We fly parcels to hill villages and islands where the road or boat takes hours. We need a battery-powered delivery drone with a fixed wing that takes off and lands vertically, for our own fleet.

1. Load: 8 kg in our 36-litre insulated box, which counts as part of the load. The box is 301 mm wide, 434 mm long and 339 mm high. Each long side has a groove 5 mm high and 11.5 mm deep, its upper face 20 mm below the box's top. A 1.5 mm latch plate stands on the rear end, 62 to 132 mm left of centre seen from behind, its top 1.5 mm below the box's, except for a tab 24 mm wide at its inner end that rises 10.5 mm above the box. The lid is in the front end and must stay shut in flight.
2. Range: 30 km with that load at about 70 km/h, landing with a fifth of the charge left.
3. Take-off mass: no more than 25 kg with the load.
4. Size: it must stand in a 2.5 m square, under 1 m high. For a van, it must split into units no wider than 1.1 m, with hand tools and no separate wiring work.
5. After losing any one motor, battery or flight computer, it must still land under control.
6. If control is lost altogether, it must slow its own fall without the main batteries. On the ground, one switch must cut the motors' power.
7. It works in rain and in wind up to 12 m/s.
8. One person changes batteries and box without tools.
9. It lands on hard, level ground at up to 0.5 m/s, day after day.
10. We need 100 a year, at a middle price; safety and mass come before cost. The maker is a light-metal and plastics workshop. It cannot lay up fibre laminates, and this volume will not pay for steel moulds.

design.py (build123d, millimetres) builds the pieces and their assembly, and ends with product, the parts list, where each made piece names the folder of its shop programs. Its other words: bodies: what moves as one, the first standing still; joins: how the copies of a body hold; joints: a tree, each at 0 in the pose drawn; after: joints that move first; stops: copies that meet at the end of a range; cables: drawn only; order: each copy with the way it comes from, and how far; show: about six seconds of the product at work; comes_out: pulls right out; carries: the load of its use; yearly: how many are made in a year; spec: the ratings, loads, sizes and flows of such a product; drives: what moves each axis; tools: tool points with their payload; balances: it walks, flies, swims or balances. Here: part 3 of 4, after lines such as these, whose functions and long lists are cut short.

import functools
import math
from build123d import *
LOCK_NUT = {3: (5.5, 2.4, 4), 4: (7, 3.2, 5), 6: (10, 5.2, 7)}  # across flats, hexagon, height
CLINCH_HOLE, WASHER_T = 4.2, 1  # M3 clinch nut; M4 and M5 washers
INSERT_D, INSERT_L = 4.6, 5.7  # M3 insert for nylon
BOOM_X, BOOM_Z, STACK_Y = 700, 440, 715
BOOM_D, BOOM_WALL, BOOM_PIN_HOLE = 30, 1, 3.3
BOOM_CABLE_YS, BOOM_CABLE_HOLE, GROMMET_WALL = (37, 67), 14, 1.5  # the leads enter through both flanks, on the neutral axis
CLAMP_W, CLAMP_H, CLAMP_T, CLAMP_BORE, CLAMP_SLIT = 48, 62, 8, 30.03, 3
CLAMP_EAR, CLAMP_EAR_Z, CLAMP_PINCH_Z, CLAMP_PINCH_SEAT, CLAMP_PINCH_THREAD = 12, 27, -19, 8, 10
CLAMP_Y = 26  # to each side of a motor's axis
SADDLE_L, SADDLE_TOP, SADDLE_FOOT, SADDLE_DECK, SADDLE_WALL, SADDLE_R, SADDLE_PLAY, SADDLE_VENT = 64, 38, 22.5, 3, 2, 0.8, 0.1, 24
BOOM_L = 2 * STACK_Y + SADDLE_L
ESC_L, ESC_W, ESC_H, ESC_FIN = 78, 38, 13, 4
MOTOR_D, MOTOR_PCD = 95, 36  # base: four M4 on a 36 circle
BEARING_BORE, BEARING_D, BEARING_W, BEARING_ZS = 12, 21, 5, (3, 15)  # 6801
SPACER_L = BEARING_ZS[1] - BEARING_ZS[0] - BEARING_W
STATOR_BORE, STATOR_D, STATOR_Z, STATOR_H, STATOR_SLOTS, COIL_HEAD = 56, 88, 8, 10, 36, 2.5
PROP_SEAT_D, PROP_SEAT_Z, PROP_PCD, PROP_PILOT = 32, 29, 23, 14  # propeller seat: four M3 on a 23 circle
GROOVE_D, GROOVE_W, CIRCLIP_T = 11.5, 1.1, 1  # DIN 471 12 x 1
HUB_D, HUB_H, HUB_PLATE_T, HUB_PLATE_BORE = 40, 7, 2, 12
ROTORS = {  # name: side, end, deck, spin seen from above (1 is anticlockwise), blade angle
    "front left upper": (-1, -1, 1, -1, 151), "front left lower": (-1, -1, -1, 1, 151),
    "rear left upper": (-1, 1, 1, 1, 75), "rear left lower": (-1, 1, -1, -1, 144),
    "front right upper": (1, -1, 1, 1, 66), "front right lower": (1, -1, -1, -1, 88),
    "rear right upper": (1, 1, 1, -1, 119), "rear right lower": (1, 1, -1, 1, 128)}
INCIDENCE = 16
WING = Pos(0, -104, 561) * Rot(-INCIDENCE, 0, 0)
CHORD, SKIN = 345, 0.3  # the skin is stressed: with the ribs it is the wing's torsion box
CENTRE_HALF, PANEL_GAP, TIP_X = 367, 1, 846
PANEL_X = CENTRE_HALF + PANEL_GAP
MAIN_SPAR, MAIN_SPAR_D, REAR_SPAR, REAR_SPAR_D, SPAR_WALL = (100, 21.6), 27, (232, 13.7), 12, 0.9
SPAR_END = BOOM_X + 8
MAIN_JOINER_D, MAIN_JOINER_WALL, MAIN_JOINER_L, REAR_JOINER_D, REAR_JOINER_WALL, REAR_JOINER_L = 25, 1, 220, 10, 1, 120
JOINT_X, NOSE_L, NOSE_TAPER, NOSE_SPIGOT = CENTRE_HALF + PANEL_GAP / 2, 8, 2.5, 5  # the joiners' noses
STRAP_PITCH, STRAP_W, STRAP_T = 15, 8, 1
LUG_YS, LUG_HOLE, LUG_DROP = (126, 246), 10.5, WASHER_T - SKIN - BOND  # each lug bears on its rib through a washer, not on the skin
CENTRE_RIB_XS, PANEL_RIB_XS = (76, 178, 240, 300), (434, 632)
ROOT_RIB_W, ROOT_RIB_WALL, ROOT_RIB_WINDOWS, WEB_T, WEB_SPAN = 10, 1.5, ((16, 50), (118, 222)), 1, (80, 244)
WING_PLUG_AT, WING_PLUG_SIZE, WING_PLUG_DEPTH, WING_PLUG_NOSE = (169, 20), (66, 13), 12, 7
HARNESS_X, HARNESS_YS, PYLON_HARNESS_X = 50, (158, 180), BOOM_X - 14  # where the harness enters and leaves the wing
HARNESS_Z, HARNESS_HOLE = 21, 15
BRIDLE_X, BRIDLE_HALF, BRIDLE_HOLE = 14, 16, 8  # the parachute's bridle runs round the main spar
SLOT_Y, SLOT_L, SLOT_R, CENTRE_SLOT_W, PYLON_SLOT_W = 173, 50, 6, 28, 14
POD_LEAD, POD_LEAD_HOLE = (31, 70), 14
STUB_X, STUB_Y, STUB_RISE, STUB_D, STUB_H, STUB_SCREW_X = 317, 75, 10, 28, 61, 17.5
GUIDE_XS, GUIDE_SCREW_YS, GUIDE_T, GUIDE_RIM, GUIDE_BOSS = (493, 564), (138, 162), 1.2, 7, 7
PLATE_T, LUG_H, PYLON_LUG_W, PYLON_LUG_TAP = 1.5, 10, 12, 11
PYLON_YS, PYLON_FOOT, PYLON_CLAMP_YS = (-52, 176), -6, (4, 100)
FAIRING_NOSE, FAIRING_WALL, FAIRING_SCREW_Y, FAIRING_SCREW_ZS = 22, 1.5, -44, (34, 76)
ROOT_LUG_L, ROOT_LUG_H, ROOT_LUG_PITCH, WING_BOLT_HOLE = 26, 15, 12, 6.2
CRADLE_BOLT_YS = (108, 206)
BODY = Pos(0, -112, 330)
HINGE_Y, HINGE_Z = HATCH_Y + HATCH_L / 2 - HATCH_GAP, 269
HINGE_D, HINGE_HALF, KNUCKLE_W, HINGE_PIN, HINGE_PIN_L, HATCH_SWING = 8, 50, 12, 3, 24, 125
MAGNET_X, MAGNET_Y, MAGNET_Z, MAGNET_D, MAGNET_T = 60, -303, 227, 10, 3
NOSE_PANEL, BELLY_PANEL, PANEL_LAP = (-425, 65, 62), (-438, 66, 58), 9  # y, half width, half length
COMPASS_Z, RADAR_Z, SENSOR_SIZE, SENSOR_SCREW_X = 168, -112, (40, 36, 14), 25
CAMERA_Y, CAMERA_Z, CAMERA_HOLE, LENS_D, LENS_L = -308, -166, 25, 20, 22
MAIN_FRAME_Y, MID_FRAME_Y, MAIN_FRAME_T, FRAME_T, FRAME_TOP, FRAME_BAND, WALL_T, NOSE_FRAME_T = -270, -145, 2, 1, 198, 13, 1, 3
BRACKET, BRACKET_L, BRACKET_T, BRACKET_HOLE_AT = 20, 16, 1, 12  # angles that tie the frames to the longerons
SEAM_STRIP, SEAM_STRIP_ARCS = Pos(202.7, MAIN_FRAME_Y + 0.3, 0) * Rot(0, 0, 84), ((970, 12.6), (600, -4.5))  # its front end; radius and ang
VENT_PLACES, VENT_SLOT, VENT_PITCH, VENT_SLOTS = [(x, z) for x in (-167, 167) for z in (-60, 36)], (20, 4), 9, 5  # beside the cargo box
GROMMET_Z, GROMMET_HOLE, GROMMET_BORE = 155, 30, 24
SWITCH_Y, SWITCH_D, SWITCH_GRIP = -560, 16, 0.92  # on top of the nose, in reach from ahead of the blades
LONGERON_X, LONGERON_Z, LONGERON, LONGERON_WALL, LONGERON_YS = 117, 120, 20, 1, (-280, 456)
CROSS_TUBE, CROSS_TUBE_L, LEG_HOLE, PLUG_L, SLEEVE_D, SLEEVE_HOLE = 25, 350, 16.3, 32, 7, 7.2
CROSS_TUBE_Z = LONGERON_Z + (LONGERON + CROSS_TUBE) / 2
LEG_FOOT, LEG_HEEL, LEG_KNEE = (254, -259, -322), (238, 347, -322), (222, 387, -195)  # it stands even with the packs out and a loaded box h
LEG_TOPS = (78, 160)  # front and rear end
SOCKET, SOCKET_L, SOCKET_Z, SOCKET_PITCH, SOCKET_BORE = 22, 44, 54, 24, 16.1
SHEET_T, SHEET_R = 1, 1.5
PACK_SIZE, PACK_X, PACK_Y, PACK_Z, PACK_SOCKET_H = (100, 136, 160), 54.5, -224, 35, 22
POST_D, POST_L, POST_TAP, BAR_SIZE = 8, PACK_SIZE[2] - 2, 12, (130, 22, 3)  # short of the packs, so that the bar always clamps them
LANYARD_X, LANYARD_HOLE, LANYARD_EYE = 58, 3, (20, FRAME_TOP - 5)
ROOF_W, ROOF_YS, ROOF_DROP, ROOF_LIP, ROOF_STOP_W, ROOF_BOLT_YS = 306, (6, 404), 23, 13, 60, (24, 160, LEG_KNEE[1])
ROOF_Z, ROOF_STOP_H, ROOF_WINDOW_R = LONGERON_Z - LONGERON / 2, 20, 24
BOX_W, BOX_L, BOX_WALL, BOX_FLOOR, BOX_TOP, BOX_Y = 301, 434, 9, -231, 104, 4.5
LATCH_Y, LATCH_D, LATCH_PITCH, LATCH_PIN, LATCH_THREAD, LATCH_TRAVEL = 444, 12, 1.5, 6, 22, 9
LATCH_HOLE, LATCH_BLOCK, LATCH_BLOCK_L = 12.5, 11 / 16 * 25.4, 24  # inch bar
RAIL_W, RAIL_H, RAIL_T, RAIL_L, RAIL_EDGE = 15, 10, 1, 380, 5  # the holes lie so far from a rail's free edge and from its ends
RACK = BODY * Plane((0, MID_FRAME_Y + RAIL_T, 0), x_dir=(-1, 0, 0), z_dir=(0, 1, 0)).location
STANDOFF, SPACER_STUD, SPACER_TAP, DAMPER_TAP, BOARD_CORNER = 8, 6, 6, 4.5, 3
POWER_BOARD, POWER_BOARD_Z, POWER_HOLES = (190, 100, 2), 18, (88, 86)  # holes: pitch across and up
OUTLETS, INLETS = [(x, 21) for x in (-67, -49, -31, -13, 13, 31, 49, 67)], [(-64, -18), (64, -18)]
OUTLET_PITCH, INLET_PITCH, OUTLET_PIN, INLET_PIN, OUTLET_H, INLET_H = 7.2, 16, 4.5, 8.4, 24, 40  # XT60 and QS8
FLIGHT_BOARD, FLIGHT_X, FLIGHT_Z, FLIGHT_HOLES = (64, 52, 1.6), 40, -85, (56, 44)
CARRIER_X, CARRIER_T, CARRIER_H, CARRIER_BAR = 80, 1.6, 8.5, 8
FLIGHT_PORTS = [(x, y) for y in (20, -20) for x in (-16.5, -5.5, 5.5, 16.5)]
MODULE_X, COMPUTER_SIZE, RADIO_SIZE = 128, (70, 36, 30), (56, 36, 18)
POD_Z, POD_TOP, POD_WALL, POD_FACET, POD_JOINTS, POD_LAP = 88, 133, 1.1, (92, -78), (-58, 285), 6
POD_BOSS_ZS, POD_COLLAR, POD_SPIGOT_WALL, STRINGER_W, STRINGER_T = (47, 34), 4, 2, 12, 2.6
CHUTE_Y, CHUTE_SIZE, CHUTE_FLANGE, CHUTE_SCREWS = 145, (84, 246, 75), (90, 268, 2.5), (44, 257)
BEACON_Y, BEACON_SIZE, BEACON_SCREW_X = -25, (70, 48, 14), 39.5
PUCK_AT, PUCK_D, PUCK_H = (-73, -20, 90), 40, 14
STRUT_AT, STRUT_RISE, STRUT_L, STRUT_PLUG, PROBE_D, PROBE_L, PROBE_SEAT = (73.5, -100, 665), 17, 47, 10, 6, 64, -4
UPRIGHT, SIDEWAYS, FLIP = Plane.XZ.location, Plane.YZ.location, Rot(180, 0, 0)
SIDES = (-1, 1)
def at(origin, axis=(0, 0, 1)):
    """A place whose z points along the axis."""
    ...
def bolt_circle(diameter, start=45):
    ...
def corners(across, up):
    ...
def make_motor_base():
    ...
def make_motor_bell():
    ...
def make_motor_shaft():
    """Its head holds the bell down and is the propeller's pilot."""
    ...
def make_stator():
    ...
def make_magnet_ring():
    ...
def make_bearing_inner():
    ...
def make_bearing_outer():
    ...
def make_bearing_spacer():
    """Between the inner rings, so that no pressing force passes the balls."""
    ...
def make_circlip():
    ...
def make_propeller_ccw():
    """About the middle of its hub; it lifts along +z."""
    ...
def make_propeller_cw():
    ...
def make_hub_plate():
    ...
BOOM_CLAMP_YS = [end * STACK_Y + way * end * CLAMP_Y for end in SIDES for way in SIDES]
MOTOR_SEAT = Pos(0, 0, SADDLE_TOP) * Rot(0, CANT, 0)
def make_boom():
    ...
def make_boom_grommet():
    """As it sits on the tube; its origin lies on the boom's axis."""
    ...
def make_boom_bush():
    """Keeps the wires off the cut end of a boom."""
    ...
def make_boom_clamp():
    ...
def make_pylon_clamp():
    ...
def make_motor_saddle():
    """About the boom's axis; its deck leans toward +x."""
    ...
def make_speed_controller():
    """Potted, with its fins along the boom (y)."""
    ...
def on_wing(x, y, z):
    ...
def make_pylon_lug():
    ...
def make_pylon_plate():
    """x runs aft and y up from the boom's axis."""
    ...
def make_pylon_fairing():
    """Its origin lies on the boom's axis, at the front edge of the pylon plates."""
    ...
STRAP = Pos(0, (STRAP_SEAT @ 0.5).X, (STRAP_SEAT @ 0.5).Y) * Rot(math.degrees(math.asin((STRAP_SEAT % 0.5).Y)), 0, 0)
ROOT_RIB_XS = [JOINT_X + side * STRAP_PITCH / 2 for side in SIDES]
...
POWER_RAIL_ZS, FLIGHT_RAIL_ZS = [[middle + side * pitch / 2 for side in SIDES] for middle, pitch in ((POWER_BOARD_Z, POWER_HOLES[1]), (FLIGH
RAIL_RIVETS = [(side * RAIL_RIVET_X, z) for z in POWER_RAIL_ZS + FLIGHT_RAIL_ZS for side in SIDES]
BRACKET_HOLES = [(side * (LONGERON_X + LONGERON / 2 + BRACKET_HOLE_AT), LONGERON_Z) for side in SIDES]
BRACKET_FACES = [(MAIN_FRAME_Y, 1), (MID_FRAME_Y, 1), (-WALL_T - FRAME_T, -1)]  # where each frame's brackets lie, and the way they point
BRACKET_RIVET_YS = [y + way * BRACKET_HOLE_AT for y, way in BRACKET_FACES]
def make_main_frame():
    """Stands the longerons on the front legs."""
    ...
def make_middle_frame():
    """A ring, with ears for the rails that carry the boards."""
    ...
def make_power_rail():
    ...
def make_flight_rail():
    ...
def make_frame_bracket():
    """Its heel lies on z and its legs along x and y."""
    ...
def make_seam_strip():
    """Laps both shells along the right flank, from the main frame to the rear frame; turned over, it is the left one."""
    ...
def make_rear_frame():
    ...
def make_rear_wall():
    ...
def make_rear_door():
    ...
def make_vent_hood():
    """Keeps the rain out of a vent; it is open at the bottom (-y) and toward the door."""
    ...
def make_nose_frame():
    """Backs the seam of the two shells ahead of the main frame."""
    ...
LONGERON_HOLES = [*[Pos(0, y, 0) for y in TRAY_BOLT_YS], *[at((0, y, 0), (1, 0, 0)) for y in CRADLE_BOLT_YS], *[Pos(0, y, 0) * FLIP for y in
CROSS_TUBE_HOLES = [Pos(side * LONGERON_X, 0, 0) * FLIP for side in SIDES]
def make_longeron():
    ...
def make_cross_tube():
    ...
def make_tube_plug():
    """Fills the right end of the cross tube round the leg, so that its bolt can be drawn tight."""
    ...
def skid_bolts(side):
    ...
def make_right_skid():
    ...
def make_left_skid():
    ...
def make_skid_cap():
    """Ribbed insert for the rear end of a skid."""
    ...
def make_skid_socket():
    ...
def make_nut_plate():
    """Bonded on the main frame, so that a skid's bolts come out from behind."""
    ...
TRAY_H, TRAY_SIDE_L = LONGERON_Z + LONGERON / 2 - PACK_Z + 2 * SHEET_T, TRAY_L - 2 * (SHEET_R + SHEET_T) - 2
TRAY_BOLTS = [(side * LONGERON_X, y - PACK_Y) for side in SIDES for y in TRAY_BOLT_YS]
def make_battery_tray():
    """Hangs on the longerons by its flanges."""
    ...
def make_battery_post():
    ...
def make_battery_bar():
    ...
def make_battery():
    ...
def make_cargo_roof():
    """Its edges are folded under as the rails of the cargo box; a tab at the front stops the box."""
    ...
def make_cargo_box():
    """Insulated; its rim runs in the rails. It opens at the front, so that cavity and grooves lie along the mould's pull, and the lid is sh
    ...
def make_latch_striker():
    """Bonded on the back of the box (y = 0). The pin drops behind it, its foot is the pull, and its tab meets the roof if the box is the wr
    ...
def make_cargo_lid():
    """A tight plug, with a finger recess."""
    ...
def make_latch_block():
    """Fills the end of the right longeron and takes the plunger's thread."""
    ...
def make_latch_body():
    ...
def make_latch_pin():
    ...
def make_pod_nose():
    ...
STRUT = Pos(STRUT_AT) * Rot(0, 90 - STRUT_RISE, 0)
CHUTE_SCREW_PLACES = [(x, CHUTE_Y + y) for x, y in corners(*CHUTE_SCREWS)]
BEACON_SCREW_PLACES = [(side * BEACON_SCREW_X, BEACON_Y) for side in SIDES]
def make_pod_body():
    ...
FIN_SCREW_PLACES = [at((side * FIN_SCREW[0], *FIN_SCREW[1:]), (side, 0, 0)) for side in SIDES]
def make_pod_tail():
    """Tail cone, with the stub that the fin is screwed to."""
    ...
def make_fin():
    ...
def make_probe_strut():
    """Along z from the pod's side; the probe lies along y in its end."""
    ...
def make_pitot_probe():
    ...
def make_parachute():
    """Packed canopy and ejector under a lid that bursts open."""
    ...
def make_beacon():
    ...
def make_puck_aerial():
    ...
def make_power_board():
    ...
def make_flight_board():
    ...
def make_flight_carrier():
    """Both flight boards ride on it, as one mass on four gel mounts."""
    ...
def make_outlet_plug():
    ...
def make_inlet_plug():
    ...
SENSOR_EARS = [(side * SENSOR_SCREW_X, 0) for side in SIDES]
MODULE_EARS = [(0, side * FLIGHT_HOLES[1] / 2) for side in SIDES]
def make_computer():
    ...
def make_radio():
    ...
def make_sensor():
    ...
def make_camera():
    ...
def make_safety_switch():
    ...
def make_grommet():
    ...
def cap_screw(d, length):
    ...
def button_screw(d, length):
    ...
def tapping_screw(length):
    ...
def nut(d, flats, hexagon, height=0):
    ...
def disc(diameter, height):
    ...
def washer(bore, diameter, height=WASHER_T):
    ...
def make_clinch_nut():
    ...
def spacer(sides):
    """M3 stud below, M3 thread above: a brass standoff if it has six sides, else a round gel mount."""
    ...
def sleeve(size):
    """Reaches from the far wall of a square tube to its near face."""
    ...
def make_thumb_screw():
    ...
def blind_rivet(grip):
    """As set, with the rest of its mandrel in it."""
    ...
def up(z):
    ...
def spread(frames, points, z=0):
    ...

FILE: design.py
def facing(frames, half, points):
    """Places on both sides of each frame, at points (y, z), with z pointing outward along x."""
    return [frame * at((side * half, y, z), (side, 0, 0)) for frame in frames for side in SIDES for y, z in points]


def nut_for(bolts, grip):
    return [bolt * up(-grip) * FLIP for bolt in bolts]


def turned_to(motor, azimuth):
    blade = Plane(motor).to_local_coords(motor.position + Vector(1, 0, 0).rotate(Axis.Z, azimuth))
    return motor * Rot(0, 0, math.degrees(math.atan2(blade.Y, blade.X)))


def frame_at(y):
    return BODY * Pos(0, y, 0) * UPRIGHT


def ribs_at(*xs):
    return [WING * Pos(x, 0, 0) * SIDEWAYS for x in xs]


def spars_at(centre, *xs):
    return [WING * Pos(x, *centre) * Rot(0, 0, 180 * (x < 0)) * SIDEWAYS for x in xs]


def both_ways(xs):
    return [side * x for side in SIDES for x in xs]


def connectors(way):
    """At both wing joints, facing outward (1) or inward (-1)."""
    return [WING * Pos(side * JOINT_X, *WING_PLUG_AT) * Rot(0, 0, 180 * (side * way < 0)) * SIDEWAYS for side in SIDES]


def rails_at(levels):
    return [RACK * Pos(0, z, -RAIL_T) * Rot(0, 0, turn) for z, turn in zip(levels, (0, 180))]


BOOMS = [Pos(side * BOOM_X, 0, BOOM_Z) for side in SIDES]
STACKS = [boom * Pos(0, end * STACK_Y, 0) for boom in BOOMS for end in SIDES]
CLAMPS, PYLON_CLAMPS = [[boom * Pos(0, y, 0) * UPRIGHT for boom in BOOMS for y in ys] for ys in (BOOM_CLAMP_YS, PYLON_CLAMP_YS)]

SADDLES = [Pos(side * BOOM_X, end * STACK_Y, BOOM_Z) * Rot(0, 0, 180 * (side > 0)) * Rot(180 * (deck < 0), 0, 0) for side, end, deck, *_ in ROTORS.values()]
MOTORS = [saddle * MOTOR_SEAT for saddle in SADDLES]
BELLS = [turned_to(motor, rotor[4]) for motor, rotor in zip(MOTORS, ROTORS.values())]
PROPELLERS = [bell * up(PROP_SEAT_Z + HUB_H / 2) * Rot(180 * (rotor[2] < 0), 0, 0) for bell, rotor in zip(BELLS, ROTORS.values())]
PROPELLER_NAMES = ["Propeller ccw" if rotor[3] > 0 else "Propeller cw" for rotor in ROTORS.values()]
ESCS = [stack * Pos(side * CLAMP_W / 2, 0, 0) * Rot(0, side * 90, 0) for stack in STACKS for side in SIDES]
PYLON_HALF, CRADLE_HALF = CLAMP_W / 2 + PLATE_T, LONGERON / 2 + PLATE_T
PYLON_LUGS = spread([WING], [(side * BOOM_X, y) for side in SIDES for y in LUG_YS], -LUG_DROP)
ROOT_LUGS = spread([WING], [(side * LONGERON_X, y) for side in SIDES for y in LUG_YS], -LUG_DROP)
PANEL_MIDDLES = [side * (PANEL_X + SPAR_END) / 2 for side in SIDES]
WEB_XS = [x - side * (ROOT_RIB_W + WEB_T) / 2 for side, x in zip(SIDES, ROOT_RIB_XS)]
STRAPS = [WING * Pos(side * JOINT_X, 0, 0) * STRAP for side in SIDES]
STRAP_SCREWS = [(side * STRAP_PITCH / 2, 0) for side in SIDES]
STUBS = [Pos(side * STUB_X, 0, 0) * STUB_FOOT for side in SIDES]
LONGERONS = [BODY * Pos(x, 0, z) for x, z in LONGERON_PLACES]
WING_BOLTS = [lug * at((CRADLE_HALF * side, -ROOT_LUG_PITCH, -ROOT_LUG_H / 2), (side, 0, 0)) for lug, side in zip(ROOT_LUGS, (-1, -1, 1, 1))]
CRADLE_BOLTS = [longeron * at((side * CRADLE_HALF, y, 0), (side, 0, 0)) for longeron, side in zip(LONGERONS, SIDES) for y in CRADLE_BOLT_YS]
TRAY_SCREWS = spread([BODY * Pos(0, PACK_Y, PACK_Z)], TRAY_BOLTS, TRAY_H - SHEET_T)
BEAM = BODY * Pos(0, LEG_KNEE[1], CROSS_TUBE_Z)
ROOF_BOLTS = [BODY * Pos(side * LONGERON_X, y, ROOF_Z - SHEET_T) * FLIP for y in ROOF_BOLT_YS for side in SIDES]
SOCKET_BOLTS = [BODY * at((p.X, MAIN_FRAME_Y + SOCKET, p.Z), (0, 1, 0)) for side in SIDES for p in socket_bolts(side)]
BRACKETS = [BODY * Pos(side * (LONGERON_X + LONGERON / 2), y, LONGERON_Z) * Rot(0, 0, math.degrees(math.atan2(way, side)) - 45) for y, way in BRACKET_FACES for side in SIDES]
RIVETS = [*spread([RACK], RAIL_RIVETS), *facing([BODY], LONGERON_X + LONGERON / 2 + BRACKET_T, [(y, LONGERON_Z) for y in BRACKET_RIVET_YS]),
          *[BODY * at((x, MID_FRAME_Y + BRACKET_T, z), (0, 1, 0)) for x, z in BRACKET_HOLES]]
FRAME_SCREWS = [BODY * at((x, y, z), (0, 1, 0)) for y in (MAIN_FRAME_Y + BRACKET_T, 0) for x, z in BRACKET_HOLES]
HEEL_BOLTS = [BODY * at(skid_bolts(side)[-1] + (0, CROSS_TUBE / 2, 0), (0, 1, 0)) for side in SIDES]
PACKS = [BODY * Pos(side * PACK_X, PACK_Y, PACK_Z) for side in SIDES]
POST = BODY * Pos(0, PACK_Y, PACK_Z)
BOX = BODY * Pos(0, BOX_Y + BOX_L / 2, 0)
LATCH = LONGERONS[1] * Pos(0, LATCH_Y, LONGERON / 2)
HINGE = BODY * Pos(0, HINGE_Y, HINGE_Z)
COMPASS = BODY * Pos(0, NOSE_PANEL[0], COMPASS_Z) * FLIP
RADAR = BODY * Pos(0, BELLY_PANEL[0], RADAR_Z)
CAMERA = BODY * Pos(0, CAMERA_Y, CAMERA_Z + 4)
POWER = RACK * Pos(0, POWER_BOARD_Z, STANDOFF)
CARRIER = RACK * Pos(0, FLIGHT_Z, STANDOFF)
FLIGHTS = [CARRIER * Pos(-side * FLIGHT_X, 0, CARRIER_H) for side in SIDES]
RADIO, COMPUTER = [RACK * Pos(-side * MODULE_X, FLIGHT_Z, 0) for side in SIDES]
SWITCH = BODY * switch_seat()
EAR_T = 2.5

PLACES = {
    "Main frame": [frame_at(MAIN_FRAME_Y)], "Middle frame": [frame_at(MID_FRAME_Y)], "Rear frame": [frame_at(-WALL_T)],
    "Rear wall": [frame_at(0)], "Rear door": [frame_at(0)],
    **{name: [BODY] for name in ("Upper shell", "Lower shell", "Nose frame", "Hatch", "Hatch frame", "Hatch gasket", "Nose panel", "Belly panel",
                                 "Camera seat", "Left cleat", "Right cleat", "Left skid", "Right skid")},
    "Longeron": LONGERONS, "Frame bracket": BRACKETS, "Seam strip": [BODY * Rot(0, turn, 0) * SEAM_STRIP for turn in (180, 0)],
    "Power rail": rails_at(POWER_RAIL_ZS), "Flight rail": rails_at(FLIGHT_RAIL_ZS),
    "Rivet": RIVETS, "Frame screw": FRAME_SCREWS, "Frame nut": nut_for(FRAME_SCREWS, BRACKET_T + MAIN_FRAME_T),
    "Vent hood": [BODY * Plane((x, 0, z), x_dir=(-1, 0, 0), z_dir=(0, 1, 0)).location for x, z in VENT_PLACES],
    "Cross tube": [BEAM], "Tube plug": [BEAM * Rot(0, 0, 180), BEAM],
    "Short sleeve": [longeron * place for longeron in LONGERONS for place in LONGERON_HOLES], "Long sleeve": [BEAM * place for place in CROSS_TUBE_HOLES],
    "Skid socket": [BODY * leg_axis(side, SOCKET_Z) for side in SIDES], "Skid cap": [BODY * leg_axis(side, LEG_TOPS[1], rear=True) for side in SIDES],
    "Socket bolt": SOCKET_BOLTS, "Nut plate": [BODY * leg_axis(side, SOCKET_Z) * Pos(0, -SOCKET / 2 - MAIN_FRAME_T, 0) * UPRIGHT for side in SIDES],
    "Heel bolt": HEEL_BOLTS, "Heel nut": nut_for(HEEL_BOLTS, CROSS_TUBE),
    "Cleat screw": [BODY * place for side in SIDES for place in cleat_screws(side)],
    "Door screw": [BODY * at((x, 0, z), (0, 1, 0)) for x, z in DOOR_SCREW_PLACES],
    "Clinch nut": [RACK * Pos(x, z, -RAIL_T) * FLIP for x, z in STANDOFF_PLACES + DAMPER_PLACES + MODULE_SCREWS]
    + spread([frame_at(-WALL_T)], DOOR_SCREW_PLACES, FRAME_T),
    "Grommet": [BODY * at((side * HARNESS_X, 0, GROMMET_Z), (0, 1, 0)) for side in SIDES],
    "Safety switch": [SWITCH], "Switch nut": nut_for([SWITCH], SWITCH_GRIP),
    "Hinge pin": [HINGE * at((side * (KNUCKLE_X + KNUCKLE_W / 2 - HINGE_PIN_L), 0, 0), (side, 0, 0)) for side in SIDES],
    "Frame magnet": spread([BODY], MAGNET_PLACES, MAGNET_Z - 0.2 - MAGNET_T), "Hatch magnet": spread([BODY], MAGNET_PLACES, MAGNET_Z + 0.1),
    "Compass": [COMPASS], "Radar": [RADAR], "Camera": [CAMERA], "Sensor screw": spread([COMPASS, RADAR, CAMERA], SENSOR_EARS, EAR_T),

    "Battery tray": [POST * up(-SHEET_T)], "Battery post": [POST], "Battery": PACKS,
    "Post washer": [POST * up(-SHEET_T) * FLIP], "Post screw": [POST * up(-SHEET_T - WASHER_T) * FLIP],
    "Battery bar": [POST * up(PACK_SIZE[2])], "Thumb screw": [POST * up(PACK_SIZE[2] + BAR_SIZE[2])], "Screw retainer": [POST * up(PACK_SIZE[2] - 1.5)],
    "Tray screw": TRAY_SCREWS, "Tray nut": nut_for(TRAY_SCREWS, SHEET_T + LONGERON),
    "Cargo roof": [BODY * up(ROOF_Z)], "Cargo box": [BOX], "Cargo lid": [BOX * Pos(0, -BOX_L / 2, 0)], "Latch striker": [BOX * Pos(0, BOX_L / 2, 0)],
    "Roof bolt": ROOF_BOLTS[:4], "Cross tube bolt": ROOF_BOLTS[4:],
    "Roof nut": nut_for(ROOF_BOLTS[:4], SHEET_T + LONGERON) + nut_for(ROOF_BOLTS[4:], SHEET_T + LONGERON + CROSS_TUBE),
    "Latch body": [LATCH], "Latch pin": [LATCH], "Latch block": [LATCH * up(-LONGERON_WALL - LATCH_BLOCK / 2)],

    "Standoff": spread([RACK], STANDOFF_PLACES), "Damper": spread([RACK], DAMPER_PLACES),
    "Power board": [POWER], "Flight board": FLIGHTS, "Radio": [RADIO], "Computer": [COMPUTER],
    "Outlet plug": spread([POWER], OUTLETS, POWER_BOARD[2]), "Inlet plug": spread([POWER], INLETS, POWER_BOARD[2]),
    "Board screw": spread([POWER], POWER_SCREWS, POWER_BOARD[2]) + spread([RADIO, COMPUTER], MODULE_EARS, EAR_T),
    "Flight carrier": [CARRIER], "Damper screw": spread([RACK], DAMPER_PLACES, STANDOFF + CARRIER_T), "Carrier screw": spread(FLIGHTS, corners(*FLIGHT_HOLES), FLIGHT_BOARD[2]),

    "Centre skin": [WING], "Left skin": [WING * Pos(-PANEL_X, 0, 0)], "Right skin": [WING * Pos(PANEL_X, 0, 0)],
    **{name: spread([WING], [(side * x, y) for side in SIDES], SKIN / 2)
       for name, (x, y) in (("Centre trim", (HARNESS_X, SLOT_Y)), ("Pylon trim", (PYLON_HARNESS_X, SLOT_Y)), ("Lead trim", POD_LEAD))},
    "Left tip": [WING * Pos(-TIP_X, 0, 0)], "Right tip": [WING * Pos(TIP_X, 0, 0)],
    "Hard rib": ribs_at(0, -LONGERON_X, LONGERON_X, -BOOM_X, BOOM_X),
    "Light rib": ribs_at(*both_ways(CENTRE_RIB_XS + PANEL_RIB_XS)), "Guide rib": ribs_at(*both_ways(GUIDE_XS)),
    "Root rib": ribs_at(*both_ways(ROOT_RIB_XS)), "Root web": ribs_at(*both_ways(WEB_XS)), "Wing socket": connectors(1), "Wing plug": connectors(-1),
    "Centre main spar": spars_at(MAIN_SPAR, 0), "Centre rear spar": spars_at(REAR_SPAR, 0),
    "Panel main spar": spars_at(MAIN_SPAR, *PANEL_MIDDLES), "Panel rear spar": spars_at(REAR_SPAR, *PANEL_MIDDLES),
    "Main joiner": spars_at(MAIN_SPAR, -JOINT_X, JOINT_X), "Rear joiner": spars_at(REAR_SPAR, -JOINT_X, JOINT_X),
    "Main nose": spars_at(MAIN_SPAR, *both_ways([JOINT_X + MAIN_JOINER_L / 2])), "Rear nose": spars_at(REAR_SPAR, *both_ways([JOINT_X + REAR_JOINER_L / 2])),
    "Wing strap": STRAPS, "Lock screw": spread(STRAPS, STRAP_SCREWS, STRAP_T), "Strap insert": spread(STRAPS, STRAP_SCREWS, -INSERT_L - 1),
    "Stub base": STUBS, "Stub aerial": STUBS, "Stub screw": spread(STUBS, STUB_SCREWS, 3),
    "Guide screw": [WING * Pos(x, y, 0) * FLIP for x in both_ways(GUIDE_XS) for y in GUIDE_SCREW_YS],
    "Root lug washer": ROOT_LUGS, "Root lug": ROOT_LUGS, "Root lug screw": [lug * up(-ROOT_LUG_H) * FLIP for lug in ROOT_LUGS],
    "Cradle plate": [BODY * Pos(side * LONGERON_X + x, 0, 0) * SIDEWAYS for side in SIDES for x in (-CRADLE_HALF, LONGERON / 2)],
    "Cradle bolt": CRADLE_BOLTS, "Cradle nut": nut_for(CRADLE_BOLTS, 2 * CRADLE_HALF),
    "Wing bolt": WING_BOLTS, "Wing nut": nut_for(WING_BOLTS, 2 * CRADLE_HALF),

    "Pylon lug washer": PYLON_LUGS, "Pylon lug": PYLON_LUGS, "Pylon lug screw": [lug * up(-LUG_H) * FLIP for lug in PYLON_LUGS],
    "Pylon plate": [boom * Pos(x, 0, 0) * SIDEWAYS for boom in BOOMS for x in (-PYLON_HALF, CLAMP_W / 2)],
    "Pylon screw": facing(PYLON_LUGS, PYLON_HALF, [(0, -LUG_H / 2)]),
    "Plate screw": facing(BOOMS, PYLON_HALF, [(y, z) for y in PYLON_CLAMP_YS for z in (0, CLAMP_EAR_Z)]),
    "Pylon fairing": [BOOMS[0] * Pos(0, PYLON_YS[0], 0)],
    "Fairing screw": facing(BOOMS[:1], PYLON_HALF, [(FAIRING_SCREW_Y, z) for z in FAIRING_SCREW_ZS]),
    "Pylon clamp": PYLON_CLAMPS, "Pylon pinch screw": [clamp * at((CLAMP_PINCH_SEAT, -CLAMP_PINCH_Z, 0), (1, 0, 0)) for clamp in PYLON_CLAMPS],
    "Boom grommet": [boom * Pos(0, y, 0) * Rot(0, 90 * side, 0) for boom in BOOMS for y in BOOM_CABLE_YS for side in SIDES],
    "Boom bush": [boom * at((0, end * BOOM_L / 2, 0), (0, end, 0)) for boom in BOOMS for end in SIDES],
    "Boom": BOOMS, "Boom clamp": CLAMPS, "Pinch screw": [clamp * at((CLAMP_PINCH_SEAT, CLAMP_PINCH_Z, 0), (1, 0, 0)) for clamp in CLAMPS],
    "Motor saddle": SADDLES, "Saddle screw": facing(SADDLES, CLAMP_W / 2 + SADDLE_PLAY + SADDLE_WALL, [(end * CLAMP_Y, CLAMP_EAR_Z) for end in SIDES]),
    "Speed controller": ESCS, "Controller screw": spread(ESCS, [(0, end * CLAMP_Y) for end in SIDES], ESC_H),
    "Motor base": MOTORS, "Stator": MOTORS, "Motor screw": [place * FLIP for place in spread(MOTORS, bolt_circle(MOTOR_PCD), -SADDLE_DECK)],
    "Bearing outer ring": [motor * up(z) for motor in MOTORS for z in BEARING_ZS], "Bearing inner ring": [bell * up(z) for bell in BELLS for z in BEARING_ZS],
    "Bearing spacer": [bell * up(BEARING_ZS[1] - SPACER_L / 2) for bell in BELLS],
    "Motor bell": BELLS, "Motor shaft": BELLS, "Magnet ring": BELLS, "Circlip": [bell * up(BEARING_ZS[0] - CIRCLIP_T) for bell in BELLS],
    **{name: [place for place, own in zip(PROPELLERS, PROPELLER_NAMES) if own == name] for name in ("Propeller ccw", "Propeller cw")},
    "Hub plate": [bell * up(PROP_SEAT_Z + HUB_H) for bell in BELLS], "Propeller screw": spread(BELLS, bolt_circle(PROP_PCD), PROP_SEAT_Z + HUB_H + HUB_PLATE_T),

    **{name: [WING] for name in ("Pod body", "Pod nose", "Pod tail", "Fin")},
    "Fin screw": [WING * place for place in FIN_SCREW_PLACES],
    "Pod front screw": [WING * Pos(0, LUG_YS[0], POD_BOSS_ZS[0])], "Pod screw": [WING * Pos(0, LUG_YS[1], POD_BOSS_ZS[1])],
    "Parachute": [WING * Pos(0, CHUTE_Y, POD_TOP)], "Parachute screw": spread([WING], CHUTE_SCREW_PLACES, POD_TOP + CHUTE_FLANGE[2]),
    "Beacon": [WING * Pos(0, BEACON_Y, POD_TOP)], "Beacon screw": spread([WING], BEACON_SCREW_PLACES, POD_TOP + 3),
    "Puck aerial": [WING * at(PUCK_AT, (-1, 0, 0))], "Probe strut": [STRUT], "Pitot probe": [STRUT * at((0, PROBE_SEAT, STRUT_L), (0, -1, 0))],
}

if __name__ == "__main__":
    main_frame = make_main_frame()
    middle_frame = make_middle_frame()
    rear_frame = make_rear_frame()
    rear_wall = make_rear_wall()
    rear_door = make_rear_door()
    upper_shell = make_upper_shell()
    lower_shell = make_lower_shell()
    nose_frame = make_nose_frame()
    hatch = make_hatch()
    hatch_frame = make_hatch_frame()
    hatch_gasket = make_hatch_gasket()
    nose_panel = make_nose_panel()
    belly_panel = make_belly_panel()
    camera_seat = make_camera_seat()
    left_cleat = make_left_cleat()
    right_cleat = make_right_cleat()
    left_skid = make_left_skid()
    right_skid = make_right_skid()
    longeron = make_longeron()
    frame_bracket = make_frame_bracket()
    seam_strip = make_seam_strip()
    power_rail = make_power_rail()
    flight_rail = make_flight_rail()
    rivet = blind_rivet(RAIL_T + FRAME_T)
    button_m3x8 = button_screw(3, 8)
    nut_m3 = nut(3, *LOCK_NUT[3])
    vent_hood = make_vent_hood()
    cross_tube = make_cross_tube()
    tube_plug = make_tube_plug()
    short_sleeve = sleeve(LONGERON)
    long_sleeve = sleeve(CROSS_TUBE)
    skid_socket = make_skid_socket()
    nut_plate = make_nut_plate()
    skid_cap = make_skid_cap()
    cap_m4x30 = cap_screw(4, 30)
    nut_m4 = nut(4, *LOCK_NUT[4])
    cap_m4x35 = cap_screw(4, 35)
    tapper = tapping_screw(9.5)
    button_m3x6 = button_screw(3, 6)
    clinch_nut = make_clinch_nut()
    grommet = make_grommet()
    safety_switch = make_safety_switch()
    switch_nut = nut(SWITCH_D, 18, 3)
    hinge_pin = make_hinge_pin()
    magnet = disc(MAGNET_D, MAGNET_T)
    sensor = make_sensor()
    camera = make_camera()
    battery_tray = make_battery_tray()
    battery_post = make_battery_post()
    battery = make_battery()
    large_washer_m4 = washer(4.3, 12)
    cap_m4x10 = cap_screw(4, 10)
    battery_bar = make_battery_bar()
    thumb_screw = make_thumb_screw()
    screw_retainer = washer(4, 7, 0.8)
    cargo_roof = make_cargo_roof()
    cargo_box = make_cargo_box()
    cargo_lid = make_cargo_lid()
    latch_striker = make_latch_striker()
    cap_m4x55 = cap_screw(4, 55)
    latch_body = make_latch_body()
    latch_pin = make_latch_pin()
    latch_block = make_latch_block()
    standoff = spacer(True)
    damper = spacer(False)
    power_board = make_power_board()
    flight_board = make_flight_board()
    flight_carrier = make_flight_carrier()
    radio = make_radio()
    computer = make_computer()
    outlet_plug = make_outlet_plug()
    inlet_plug = make_inlet_plug()
    button_m3x5 = button_screw(3, 5)
    centre_skin = make_centre_skin()
    left_skin = make_left_skin()
    right_skin = make_right_skin()
    centre_trim = make_centre_trim()
    pylon_trim = make_pylon_trim()
    lead_trim = make_lead_trim()
    left_tip = make_left_tip()
    right_tip = make_right_tip()
    hard_rib = make_hard_rib()
    light_rib = make_light_rib()
    root_rib = make_root_rib()
    guide_rib = make_guide_rib()
    short_tapper = tapping_screw(6.5)
    root_web = make_root_web()
    wing_socket = wing_connector(False)
    wing_plug = wing_connector(True)
    centre_main_spar = make_centre_main_spar()
    centre_rear_spar = make_centre_rear_spar()
    panel_main_spar = make_panel_main_spar()
    panel_rear_spar = make_panel_rear_spar()
    main_joiner = make_main_joiner()
    rear_joiner = make_rear_joiner()
    main_nose = make_main_nose()
    rear_nose = make_rear_nose()
    wing_strap = make_wing_strap()
    strap_insert = washer(3, INSERT_D, INSERT_L)
    stub_base = make_stub_base()
    stub_aerial = make_stub_aerial()
    washer_m5 = washer(5.3, 10)
    root_lug = make_root_lug()
    cap_m5x25 = cap_screw(5, 25)
    cradle_plate = make_cradle_plate()
    cap_m6x35 = cap_screw(6, 35)
    nut_m6 = nut(6, *LOCK_NUT[6])
    pylon_lug = make_pylon_lug()
    cap_m5x20 = cap_screw(5, 20)
    pylon_plate = make_pylon_plate()
    cap_m3x12 = cap_screw(3, 12)
    pylon_fairing = make_pylon_fairing()
    pylon_clamp = make_pylon_clamp()
    cap_m3x16 = cap_screw(3, 16)
    boom_grommet = make_boom_grommet()
    boom_bush = make_boom_bush()
    boom = make_boom()
    boom_clamp = make_boom_clamp()
    motor_saddle = make_motor_saddle()
    speed_controller = make_speed_controller()
    cap_m3x25 = cap_screw(3, 25)
    motor_base = make_motor_base()
    stator = make_stator()
    bearing_outer = make_bearing_outer()
    bearing_inner = make_bearing_inner()
    bearing_spacer = make_bearing_spacer()
    motor_bell = make_motor_bell()
    motor_shaft = make_motor_shaft()
    magnet_ring = make_magnet_ring()
    circlip = make_circlip()
    propeller_ccw = make_propeller_ccw()
    propeller_cw = make_propeller_cw()
    hub_plate = make_hub_plate()
    pod_body = make_pod_body()
    pod_nose = make_pod_nose()
    pod_tail = make_pod_tail()
    fin_piece = make_fin()
    cap_m5x16 = cap_screw(5, 16)
    parachute = make_parachute()
    beacon = make_beacon()

    puck_aerial = make_puck_aerial()
    probe_strut = make_probe_strut()
    pitot_probe = make_pitot_probe()

    assembly = Compound(children=[
        *[place * main_frame for place in PLACES["Main frame"]],  # Main frame
        *[place * middle_frame for place in PLACES["Middle frame"]],  # Middle frame
        *[place * rear_frame for place in PLACES["Rear frame"]],  # Rear frame
        *[place * rear_wall for place in PLACES["Rear wall"]],  # Rear wall
        *[place * rear_door for place in PLACES["Rear door"]],  # Rear door
        *[place * upper_shell for place in PLACES["Upper shell"]],  # Upper shell
        *[place * lower_shell for place in PLACES["Lower shell"]],  # Lower shell
        *[place * nose_frame for place in PLACES["Nose frame"]],  # Nose frame
        *[place * hatch for place in PLACES["Hatch"]],  # Hatch
        *[place * hatch_frame for place in PLACES["Hatch frame"]],  # Hatch frame
        *[place * hatch_gasket for place in PLACES["Hatch gasket"]],  # Hatch gasket
        *[place * nose_panel for place in PLACES["Nose panel"]],  # Nose panel
        *[place * belly_panel for place in PLACES["Belly panel"]],  # Belly panel
        *[place * camera_seat for place in PLACES["Camera seat"]],  # Camera seat
        *[place * left_cleat for place in PLACES["Left cleat"]],  # Left cleat
        *[place * right_cleat for place in PLACES["Right cleat"]],  # Right cleat
        *[place * left_skid for place in PLACES["Left skid"]],  # Left skid
        *[place * right_skid for place in PLACES["Right skid"]],  # Right skid
        *[place * longeron for place in PLACES["Longeron"]],  # Longeron
        *[place * frame_bracket for place in PLACES["Frame bracket"]],  # Frame bracket
        *[place * seam_strip for place in PLACES["Seam strip"]],  # Seam strip
        *[place * power_rail for place in PLACES["Power rail"]],  # Power rail
        *[place * flight_rail for place in PLACES["Flight rail"]],  # Flight rail
        *[place * rivet for place in PLACES["Rivet"]],  # Rivet
        *[place * button_m3x8 for place in PLACES["Frame screw"]],  # Frame screw
        *[place * nut_m3 for place in PLACES["Frame nut"]],  # Frame nut
        *[place * vent_hood for place in PLACES["Vent hood"]],  # Vent hood
        *[place * cross_tube for place in PLACES["Cross tube"]],  # Cross tube
        *[place * tube_plug for place in PLACES["Tube plug"]],  # Tube plug
        *[place * short_sleeve for place in PLACES["Short sleeve"]],  # Short sleeve
        *[place * long_sleeve for place in PLACES["Long sleeve"]],  # Long sleeve
        *[place * skid_socket for place in PLACES["Skid socket"]],  # Skid socket
        *[place * nut_plate for place in PLACES["Nut plate"]],  # Nut plate
        *[place * skid_cap for place in PLACES["Skid cap"]],  # Skid cap
        *[place * cap_m4x30 for place in PLACES["Socket bolt"]],  # Socket bolt
        *[place * cap_m4x35 for place in PLACES["Heel bolt"]],  # Heel bolt
        *[place * nut_m4 for place in PLACES["Heel nut"]],  # Heel nut
        *[place * tapper for place in PLACES["Cleat screw"]],  # Cleat screw
        *[place * button_m3x6 for place in PLACES["Door screw"]],  # Door screw
        *[place * clinch_nut for place in PLACES["Clinch nut"]],  # Clinch nut
        *[place * grommet for place in PLACES["Grommet"]],  # Grommet
        *[place * safety_switch for place in PLACES["Safety switch"]],  # Safety switch
        *[place * switch_nut for place in PLACES["Switch nut"]],  # Switch nut
        *[place * hinge_pin for place in PLACES["Hinge pin"]],  # Hinge pin
        *[place * magnet for place in PLACES["Frame magnet"]],  # Frame magnet
        *[place * magnet for place in PLACES["Hatch magnet"]],  # Hatch magnet
        *[place * sensor for place in PLACES["Compass"]],  # Compass
        *[place * sensor for place in PLACES["Radar"]],  # Radar
        *[place * camera for place in PLACES["Camera"]],  # Camera
        *[place * tapper for place in PLACES["Sensor screw"]],  # Sensor screw
        *[place * battery_tray for place in PLACES["Battery tray"]],  # Battery tray
        *[place * battery_post for place in PLACES["Battery post"]],  # Battery post
        *[place * battery for place in PLACES["Battery"]],  # Battery
        *[place * large_washer_m4 for place in PLACES["Post washer"]],  # Post washer
        *[place * cap_m4x10 for place in PLACES["Post screw"]],  # Post screw
        *[place * battery_bar for place in PLACES["Battery bar"]],  # Battery bar
        *[place * thumb_screw for place in PLACES["Thumb screw"]],  # Thumb screw
        *[place * screw_retainer for place in PLACES["Screw retainer"]],  # Screw retainer
        *[place * cap_m4x30 for place in PLACES["Tray screw"]],  # Tray screw
        *[place * nut_m4 for place in PLACES["Tray nut"]],  # Tray nut
        *[place * cargo_roof for place in PLACES["Cargo roof"]],  # Cargo roof
        *[place * cargo_box for place in PLACES["Cargo box"]],  # Cargo box
        *[place * cargo_lid for place in PLACES["Cargo lid"]],  # Cargo lid
        *[place * latch_striker for place in PLACES["Latch striker"]],  # Latch striker
        *[place * cap_m4x30 for place in PLACES["Roof bolt"]],  # Roof bolt
        *[place * cap_m4x55 for place in PLACES["Cross tube bolt"]],  # Cross tube bolt
        *[place * nut_m4 for place in PLACES["Roof nut"]],  # Roof nut
        *[place * latch_body for place in PLACES["Latch body"]],  # Latch body
        *[place * latch_pin for place in PLACES["Latch pin"]],  # Latch pin
        *[place * latch_block for place in PLACES["Latch block"]],  # Latch block
        *[place * standoff for place in PLACES["Standoff"]],  # Standoff
        *[place * damper for place in PLACES["Damper"]],  # Damper
        *[place * power_board for place in PLACES["Power board"]],  # Power board
        *[place * flight_board for place in PLACES["Flight board"]],  # Flight board
        *[place * flight_carrier for place in PLACES["Flight carrier"]],  # Flight carrier
        *[place * tapper for place in PLACES["Carrier screw"]],  # Carrier screw
        *[place * radio for place in PLACES["Radio"]],  # Radio
        *[place * computer for place in PLACES["Computer"]],  # Computer
        *[place * outlet_plug for place in PLACES["Outlet plug"]],  # Outlet plug
        *[place * inlet_plug for place in PLACES["Inlet plug"]],  # Inlet plug
        *[place * button_m3x6 for place in PLACES["Board screw"]],  # Board screw
        *[place * button_m3x5 for place in PLACES["Damper screw"]],  # Damper screw
        *[place * centre_skin for place in PLACES["Centre skin"]],  # Centre skin
        *[place * left_skin for place in PLACES["Left skin"]],  # Left skin
        *[place * right_skin for place in PLACES["Right skin"]],  # Right skin
        *[place * centre_trim for place in PLACES["Centre trim"]],  # Centre trim
        *[place * pylon_trim for place in PLACES["Pylon trim"]],  # Pylon trim
        *[place * lead_trim for place in PLACES["Lead trim"]],  # Lead trim
        *[place * left_tip for place in PLACES["Left tip"]],  # Left tip
        *[place * right_tip for place in PLACES["Right tip"]],  # Right tip
        *[place * hard_rib for place in PLACES["Hard rib"]],  # Hard rib
        *[place * light_rib for place in PLACES["Light rib"]],  # Light rib
        *[place * root_rib for place in PLACES["Root rib"]],  # Root rib
        *[place * guide_rib for place in PLACES["Guide rib"]],  # Guide rib
        *[place * short_tapper for place in PLACES["Guide screw"]],  # Guide screw
        *[place * root_web for place in PLACES["Root web"]],  # Root web
        *[place * wing_socket for place in PLACES["Wing socket"]],  # Wing socket
        *[place * wing_plug for place in PLACES["Wing plug"]],  # Wing plug
        *[place * centre_main_spar for place in PLACES["Centre main spar"]],  # Centre main spar
        *[place * centre_rear_spar for place in PLACES["Centre rear spar"]],  # Centre rear spar
        *[place * panel_main_spar for place in PLACES["Panel main spar"]],  # Panel main spar
        *[place * panel_rear_spar for place in PLACES["Panel rear spar"]],  # Panel rear spar
        *[place * main_joiner for place in PLACES["Main joiner"]],  # Main joiner
        *[place * rear_joiner for place in PLACES["Rear joiner"]],  # Rear joiner
        *[place * main_nose for place in PLACES["Main nose"]],  # Main nose
        *[place * rear_nose for place in PLACES["Rear nose"]],  # Rear nose
        *[place * wing_strap for place in PLACES["Wing strap"]],  # Wing strap
        *[place * strap_insert for place in PLACES["Strap insert"]],  # Strap insert
        *[place * button_m3x6 for place in PLACES["Lock screw"]],  # Lock screw
        *[place * stub_base for place in PLACES["Stub base"]],  # Stub base
        *[place * stub_aerial for place in PLACES["Stub aerial"]],  # Stub aerial
        *[place * tapper for place in PLACES["Stub screw"]],  # Stub screw
        *[place * washer_m5 for place in PLACES["Root lug washer"]],  # Root lug washer
        *[place * root_lug for place in PLACES["Root lug"]],  # Root lug
        *[place * cap_m5x25 for place in PLACES["Root lug screw"]],  # Root lug screw
        *[place * cradle_plate for place in PLACES["Cradle plate"]],  # Cradle plate
        *[place * cap_m4x30 for place in PLACES["Cradle bolt"]],  # Cradle bolt
        *[place * nut_m4 for place in PLACES["Cradle nut"]],  # Cradle nut
        *[place * cap_m6x35 for place in PLACES["Wing bolt"]],  # Wing bolt
        *[place * nut_m6 for place in PLACES["Wing nut"]],  # Wing nut
        *[place * washer_m5 for place in PLACES["Pylon lug washer"]],  # Pylon lug washer
        *[place * pylon_lug for place in PLACES["Pylon lug"]],  # Pylon lug
        *[place * cap_m5x20 for place in PLACES["Pylon lug screw"]],  # Pylon lug screw
        *[place * pylon_plate for place in PLACES["Pylon plate"]],  # Pylon plate
        *[place * cap_m4x10 for place in PLACES["Pylon screw"]],  # Pylon screw
        *[place * cap_m3x12 for place in PLACES["Plate screw"]],  # Plate screw
        *[place * pylon_fairing for place in PLACES["Pylon fairing"]],  # Pylon fairing
        *[place * tapper for place in PLACES["Fairing screw"]],  # Fairing screw
        *[place * pylon_clamp for place in PLACES["Pylon clamp"]],  # Pylon clamp
        *[place * cap_m3x16 for place in PLACES["Pylon pinch screw"]],  # Pylon pinch screw
        *[place * boom_grommet for place in PLACES["Boom grommet"]],  # Boom grommet
        *[place * boom_bush for place in PLACES["Boom bush"]],  # Boom bush
        *[place * boom for place in PLACES["Boom"]],  # Boom
        *[place * boom_clamp for place in PLACES["Boom clamp"]],  # Boom clamp
        *[place * cap_m3x16 for place in PLACES["Pinch screw"]],  # Pinch screw
        *[place * motor_saddle for place in PLACES["Motor saddle"]],  # Motor saddle
        *[place * cap_m3x12 for place in PLACES["Saddle screw"]],  # Saddle screw
        *[place * speed_controller for place in PLACES["Speed controller"]],  # Speed controller
        *[place * cap_m3x25 for place in PLACES["Controller screw"]],  # Controller screw
        *[place * motor_base for place in PLACES["Motor base"]],  # Motor base
        *[place * stator for place in PLACES["Stator"]],  # Stator
        *[place * cap_m4x10 for place in PLACES["Motor screw"]],  # Motor screw
        *[place * bearing_outer for place in PLACES["Bearing outer ring"]],  # Bearing outer ring
        *[place * bearing_inner for place in PLACES["Bearing inner ring"]],  # Bearing inner ring
        *[place * bearing_spacer for place in PLACES["Bearing spacer"]],  # Bearing spacer
        *[place * motor_bell for place in PLACES["Motor bell"]],  # Motor bell
        *[place * motor_shaft for place in PLACES["Motor shaft"]],  # Motor shaft
        *[place * magnet_ring for place in PLACES["Magnet ring"]],  # Magnet ring
        *[place * circlip for place in PLACES["Circlip"]],  # Circlip
        *[place * propeller_ccw for place in PLACES["Propeller ccw"]],  # Propeller ccw
        *[place * propeller_cw for place in PLACES["Propeller cw"]],  # Propeller cw
        *[place * hub_plate for place in PLACES["Hub plate"]],  # Hub plate
        *[place * cap_m3x16 for place in PLACES["Propeller screw"]],  # Propeller screw
        *[place * pod_body for place in PLACES["Pod body"]],  # Pod body
        *[place * pod_nose for place in PLACES["Pod nose"]],  # Pod nose
        *[place * pod_tail for place in PLACES["Pod tail"]],  # Pod tail
        *[place * fin_piece for place in PLACES["Fin"]],  # Fin
        *[place * cap_m5x16 for place in PLACES["Pod front screw"]],  # Pod front screw
        *[place * tapper for place in PLACES["Fin screw"]],  # Fin screw
        *[place * cap_m5x20 for place in PLACES["Pod screw"]],  # Pod screw
        *[place * parachute for place in PLACES["Parachute"]],  # Parachute
        *[place * tapper for place in PLACES["Parachute screw"]],  # Parachute screw
        *[place * beacon for place in PLACES["Beacon"]],  # Beacon
        *[place * tapper for place in PLACES["Beacon screw"]],  # Beacon screw
        *[place * puck_aerial for place in PLACES["Puck aerial"]],  # Puck aerial
        *[place * probe_strut for place in PLACES["Probe strut"]],  # Probe strut
        *[place * pitot_probe for place in PLACES["Pitot probe"]],  # Pitot probe
    ])


# ======== Cable runs
def lead(d, colour, *points):
    """A cable from point to point, with each corner rounded."""
    points, radius = [Vector(p) for p in points], 3.3 * d
    ways = [(b - a).normalized() for a, b in zip(points, points[1:])]
    stations = [(points[0], ways[0])]
    for corner, before, after in zip(points[1:], ways, ways[1:]):
        reach = max(radius * math.tan(math.radians(before.get_angle(after) / 2)), d)
        stations += [(corner - before * reach, before), (corner + after * reach, after)]
    stations.append((points[-1], ways[-1]))
    return {"d": d, "finish": f"{colour} plastic", "through": [["airframe", [round(v, 2) for v in p], [round(v, 3) for v in way]] for p, way in stations]}


def on(place, x, y, z):
    return (place * Pos(x, y, z)).position


def in_body(x, y, z):
    return on(BODY, x, y, z)


def under_slot(x, y, level):
    """Where a cable that drops square through the wing's underside meets a level of the body."""
    return on_wing(x, y, (BODY.position.Z + level - on_wing(x, y, 0).Z) / math.cos(math.radians(INCIDENCE)))


POWER_D, SIGNAL_D, PHASE_D, PACK_LEAD_D, LANE, BUNDLE_PITCH = 3.4, 2, 3, 6, 2.2, 11
RISER_Y, PACK_RISER_Y, SIGNAL_LANE_Z, SIGNAL_PITCH, LOOP_Y = -92, -70, 8.3, 2.6, 58
DRIP, DRIP_Y, FLANK_X, UNDER_CHUTE = 12, 16, 21, 52  # the leads sag behind the rear wall, so that rain drips off them there
ESC_MIDDLE = CLAMP_W / 2 + ESC_H / 2
GH_PLUG_H, XT30_PLUG_H = 4, 10  # sockets on a board


def flight_port(board, number):
    return on(FLIGHTS[board], *FLIGHT_PORTS[number], FLIGHT_BOARD[2] + GH_PLUG_H)


def power_port(place, height=GH_PLUG_H):
    return on(POWER, *place, POWER_BOARD[2] + height)


def computer_port(slot, row=1):
    return on(COMPUTER, 6 * slot, 11 * row, COMPUTER_SIZE[2] - 8)


def aft(point, y):
    return Vector(point.X, BODY.position.Y + y, point.Z)


def trunk(side, end):
    """The middle of the bundle for one stack: from the rear wall to the wing's socket, and from the panel's plug into the pylon."""
    x, y = side * (HARNESS_X + end * BUNDLE_PITCH / 2), HARNESS_YS[end > 0]
    socket, plug = [on_wing(side * (JOINT_X + way * WING_PLUG_DEPTH), y, HARNESS_Z) for way in SIDES]
    return ([in_body(x, DRIP_Y, GROMMET_Z), under_slot(x, y, GROMMET_Z - DRIP), on_wing(x, y, HARNESS_Z), socket],
            [plug, on_wing(side * PYLON_HARNESS_X, y, HARNESS_Z), on_wing(side * PYLON_HARNESS_X, y, -10)])


def into_boom(side, end, flank, y, z):
    """Down between a pylon plate and the boom, and in through a grommet; y and z from its middle."""
    return [on(BOOMS[side > 0], x, BOOM_CABLE_YS[end > 0] + y, level) for x, level in ((flank * FLANK_X, BOOM_D), (flank * FLANK_X, z), (-flank * LANE, z))]


def stack_cables(side, end):
    stack, (inner, outer), cables = STACKS[2 * (side > 0) + (end > 0)], trunk(side, end), []
    for flank in SIDES:
        outlet = OUTLETS[::-1][int(3.5 + side * (2 + end) + flank / 2)]
        for pole, colour in zip(SIDES, ("black", "red")):
            lane = Vector(flank, pole, flank * pole) * LANE
            start = on(POWER, outlet[0] - pole * OUTLET_PITCH / 2, outlet[1], POWER_BOARD[2] + OUTLET_H)
            riser = in_body(inner[0].X, RISER_Y, GROMMET_Z) + lane
            loop = [on(stack, x, end * y, pole * LANE) for x, y in ((-flank * LANE, LOOP_Y), (flank * ESC_MIDDLE, LOOP_Y), (flank * ESC_MIDDLE, ESC_L / 2))]
            across = [p + Vector(0, pole, flank * pole) * LANE for p in (inner[-1], outer[0])]
            cables.append(lead(POWER_D, colour, start, aft(start, RISER_Y + lane.Y), riser - (0, 0, 30), riser, *[p + lane for p in inner[:-1]], across[0]))
            cables.append(lead(POWER_D, colour, across[1], *[p + lane for p in outer[1:]], *into_boom(side, end, flank, pole * POWER_D / 2, -1.5), *loop))
    return cables


def bus_cables(side, end):
    """One flight board's CAN line to all four controllers of a boom. The left board's goes with the front bundle, the right board's with the rear one."""
    inner, outer = trunk(side, end)
    near, far = [STACKS[2 * (side > 0) + (way > 0)] for way in (end, -end)]
    port, riser, z = flight_port(end > 0, 1 + (side > 0)), in_body(inner[0].X, RISER_Y + 36, GROMMET_Z), 9 * end
    plug_in = lambda stack, way, flank, depth: [on(stack, x, way * y, level) for x, y, level in ((0, LOOP_Y + 9, depth), (flank * ESC_MIDDLE, LOOP_Y + 9, z), (flank * ESC_MIDDLE, ESC_L / 2, z))]
    link = lambda stack, way: lead(SIGNAL_D, "grey", *[on(stack, x * ESC_MIDDLE, way * y, 1.7 * z) for x, y in ((1, ESC_L / 2), (1, LOOP_Y - 6), (-1, LOOP_Y - 6), (-1, ESC_L / 2))])
    return [lead(SIGNAL_D, "grey", port, aft(port, RISER_Y + 36), riser - (0, 0, 30), riser, *inner),
            lead(SIGNAL_D, "grey", *outer, *into_boom(side, end, -side, 0, 3), *plug_in(near, end, -side, 0)), link(near, end),
            lead(SIGNAL_D, "grey", *plug_in(near, end, side, z)[::-1], *plug_in(far, -end, side, z)), link(far, -end)]


def phase_cables(number):
    """Upper motors hang on the inner controller and lower ones on the outer."""
    side, end, deck, *_ = list(ROTORS.values())[number]
    stack, flank, cables = STACKS[number // 2], -side * deck, []
    for k in (-1, 0, 1):
        coil = Vector(0, side * end * deck * (STATOR_D / 2 - 6.5), STATOR_Z - COIL_HEAD).rotate(Axis.Z, k * side * end * 360 / STATOR_SLOTS)
        x, y, top = on(MOTORS[number], *coil) - stack.position
        z = deck * (11 + 3.5 * k)
        points = [(x, y, top), (x, y, z + deck * 16), (flank * ESC_MIDDLE, -end * (LOOP_Y + 4), z), (flank * ESC_MIDDLE, -end * ESC_L / 2, z)]
        cables.append(lead(PHASE_D, "black", *[on(stack, *point) for point in points]))
    return cables


def pack_cables():
    cables = []
    for side, pack, inlet in zip(SIDES, PACKS, INLETS[::-1]):
        for pole, colour in zip(SIDES, ("black", "red")):
            start = on(pack, pole * INLET_PITCH / 2, PACK_SIZE[1] / 2 - 9, PACK_SIZE[2] + PACK_SOCKET_H / 2)
            plug = on(POWER, inlet[0] - pole * INLET_PITCH / 2, inlet[1], POWER_BOARD[2] + INLET_H)
            cables.append(lead(PACK_LEAD_D, colour, start, aft(start, MID_FRAME_Y), aft(Vector(plug.X, 0, start.Z), PACK_RISER_Y), aft(plug, PACK_RISER_Y), plug))
        start, target = on(pack, 0, PACK_SIZE[1] / 2 - 9, PACK_SIZE[2] + PACK_SOCKET_H - 4), computer_port(side, 0)
        cables.append(lead(SIGNAL_D, "grey", start, aft(start, PACK_RISER_Y + 10), aft(Vector(target.X, 0, BODY.position.Z + 60), PACK_RISER_Y + 10), aft(target, PACK_RISER_Y + 10), target))
    return cables


def through_wall(side, lane, level, target):
    """From outside the rear wall through a grommet, above (1) or below (-1) the bundles, down to a socket."""
    x, z, y = side * HARNESS_X + lane * SIGNAL_PITCH, GROMMET_Z + level * SIGNAL_LANE_Z, -34 - 4 * level - 2.5 * lane
    return [in_body(x, y, z), in_body(x, y, 90), aft(target, y), target]


def from_pod(side, lane, target, *points):
    x, y = side * POD_LEAD[0] + lane * SIGNAL_PITCH, POD_LEAD[1]
    rest = through_wall(side, lane, 1, target)
    return lead(SIGNAL_D, "grey", *points, on_wing(x, y, HARNESS_Z - 1), under_slot(x, y, GROMMET_Z + SIGNAL_LANE_Z - DRIP), aft(rest[0], DRIP_Y), *rest)


def bridle():
    """From the parachute round the main spar and back; it is laid in before the wing is skinned."""
    foot, loop = POD_TOP - CHUTE_SIZE[2], MAIN_SPAR[1] - BRIDLE_HALF
    return lead(4, "orange", *[on_wing(BRIDLE_X, MAIN_SPAR[0] + side * BRIDLE_HALF, z) for side, z in ((-1, foot), (-1, loop), (1, loop), (1, foot))])


def lanyard():
    """Keeps the battery bar and its screw with the aircraft."""
    bar, rise = PACK_Z + PACK_SIZE[2] + BAR_SIZE[2], FRAME_TOP + 11
    return lead(1, "black", *[in_body(*point) for point in ((LANYARD_X, PACK_Y, bar), (LANYARD_X, PACK_Y, rise), (-LANYARD_X, PACK_Y + 16, rise), (LANYARD_EYE[0], PACK_Y + 24, rise),
                                                          (LANYARD_EYE[0], MID_FRAME_Y - 9, rise), (LANYARD_EYE[0], MID_FRAME_Y - 9, LANYARD_EYE[1]), (LANYARD_EYE[0], MID_FRAME_Y, LANYARD_EYE[1]))])
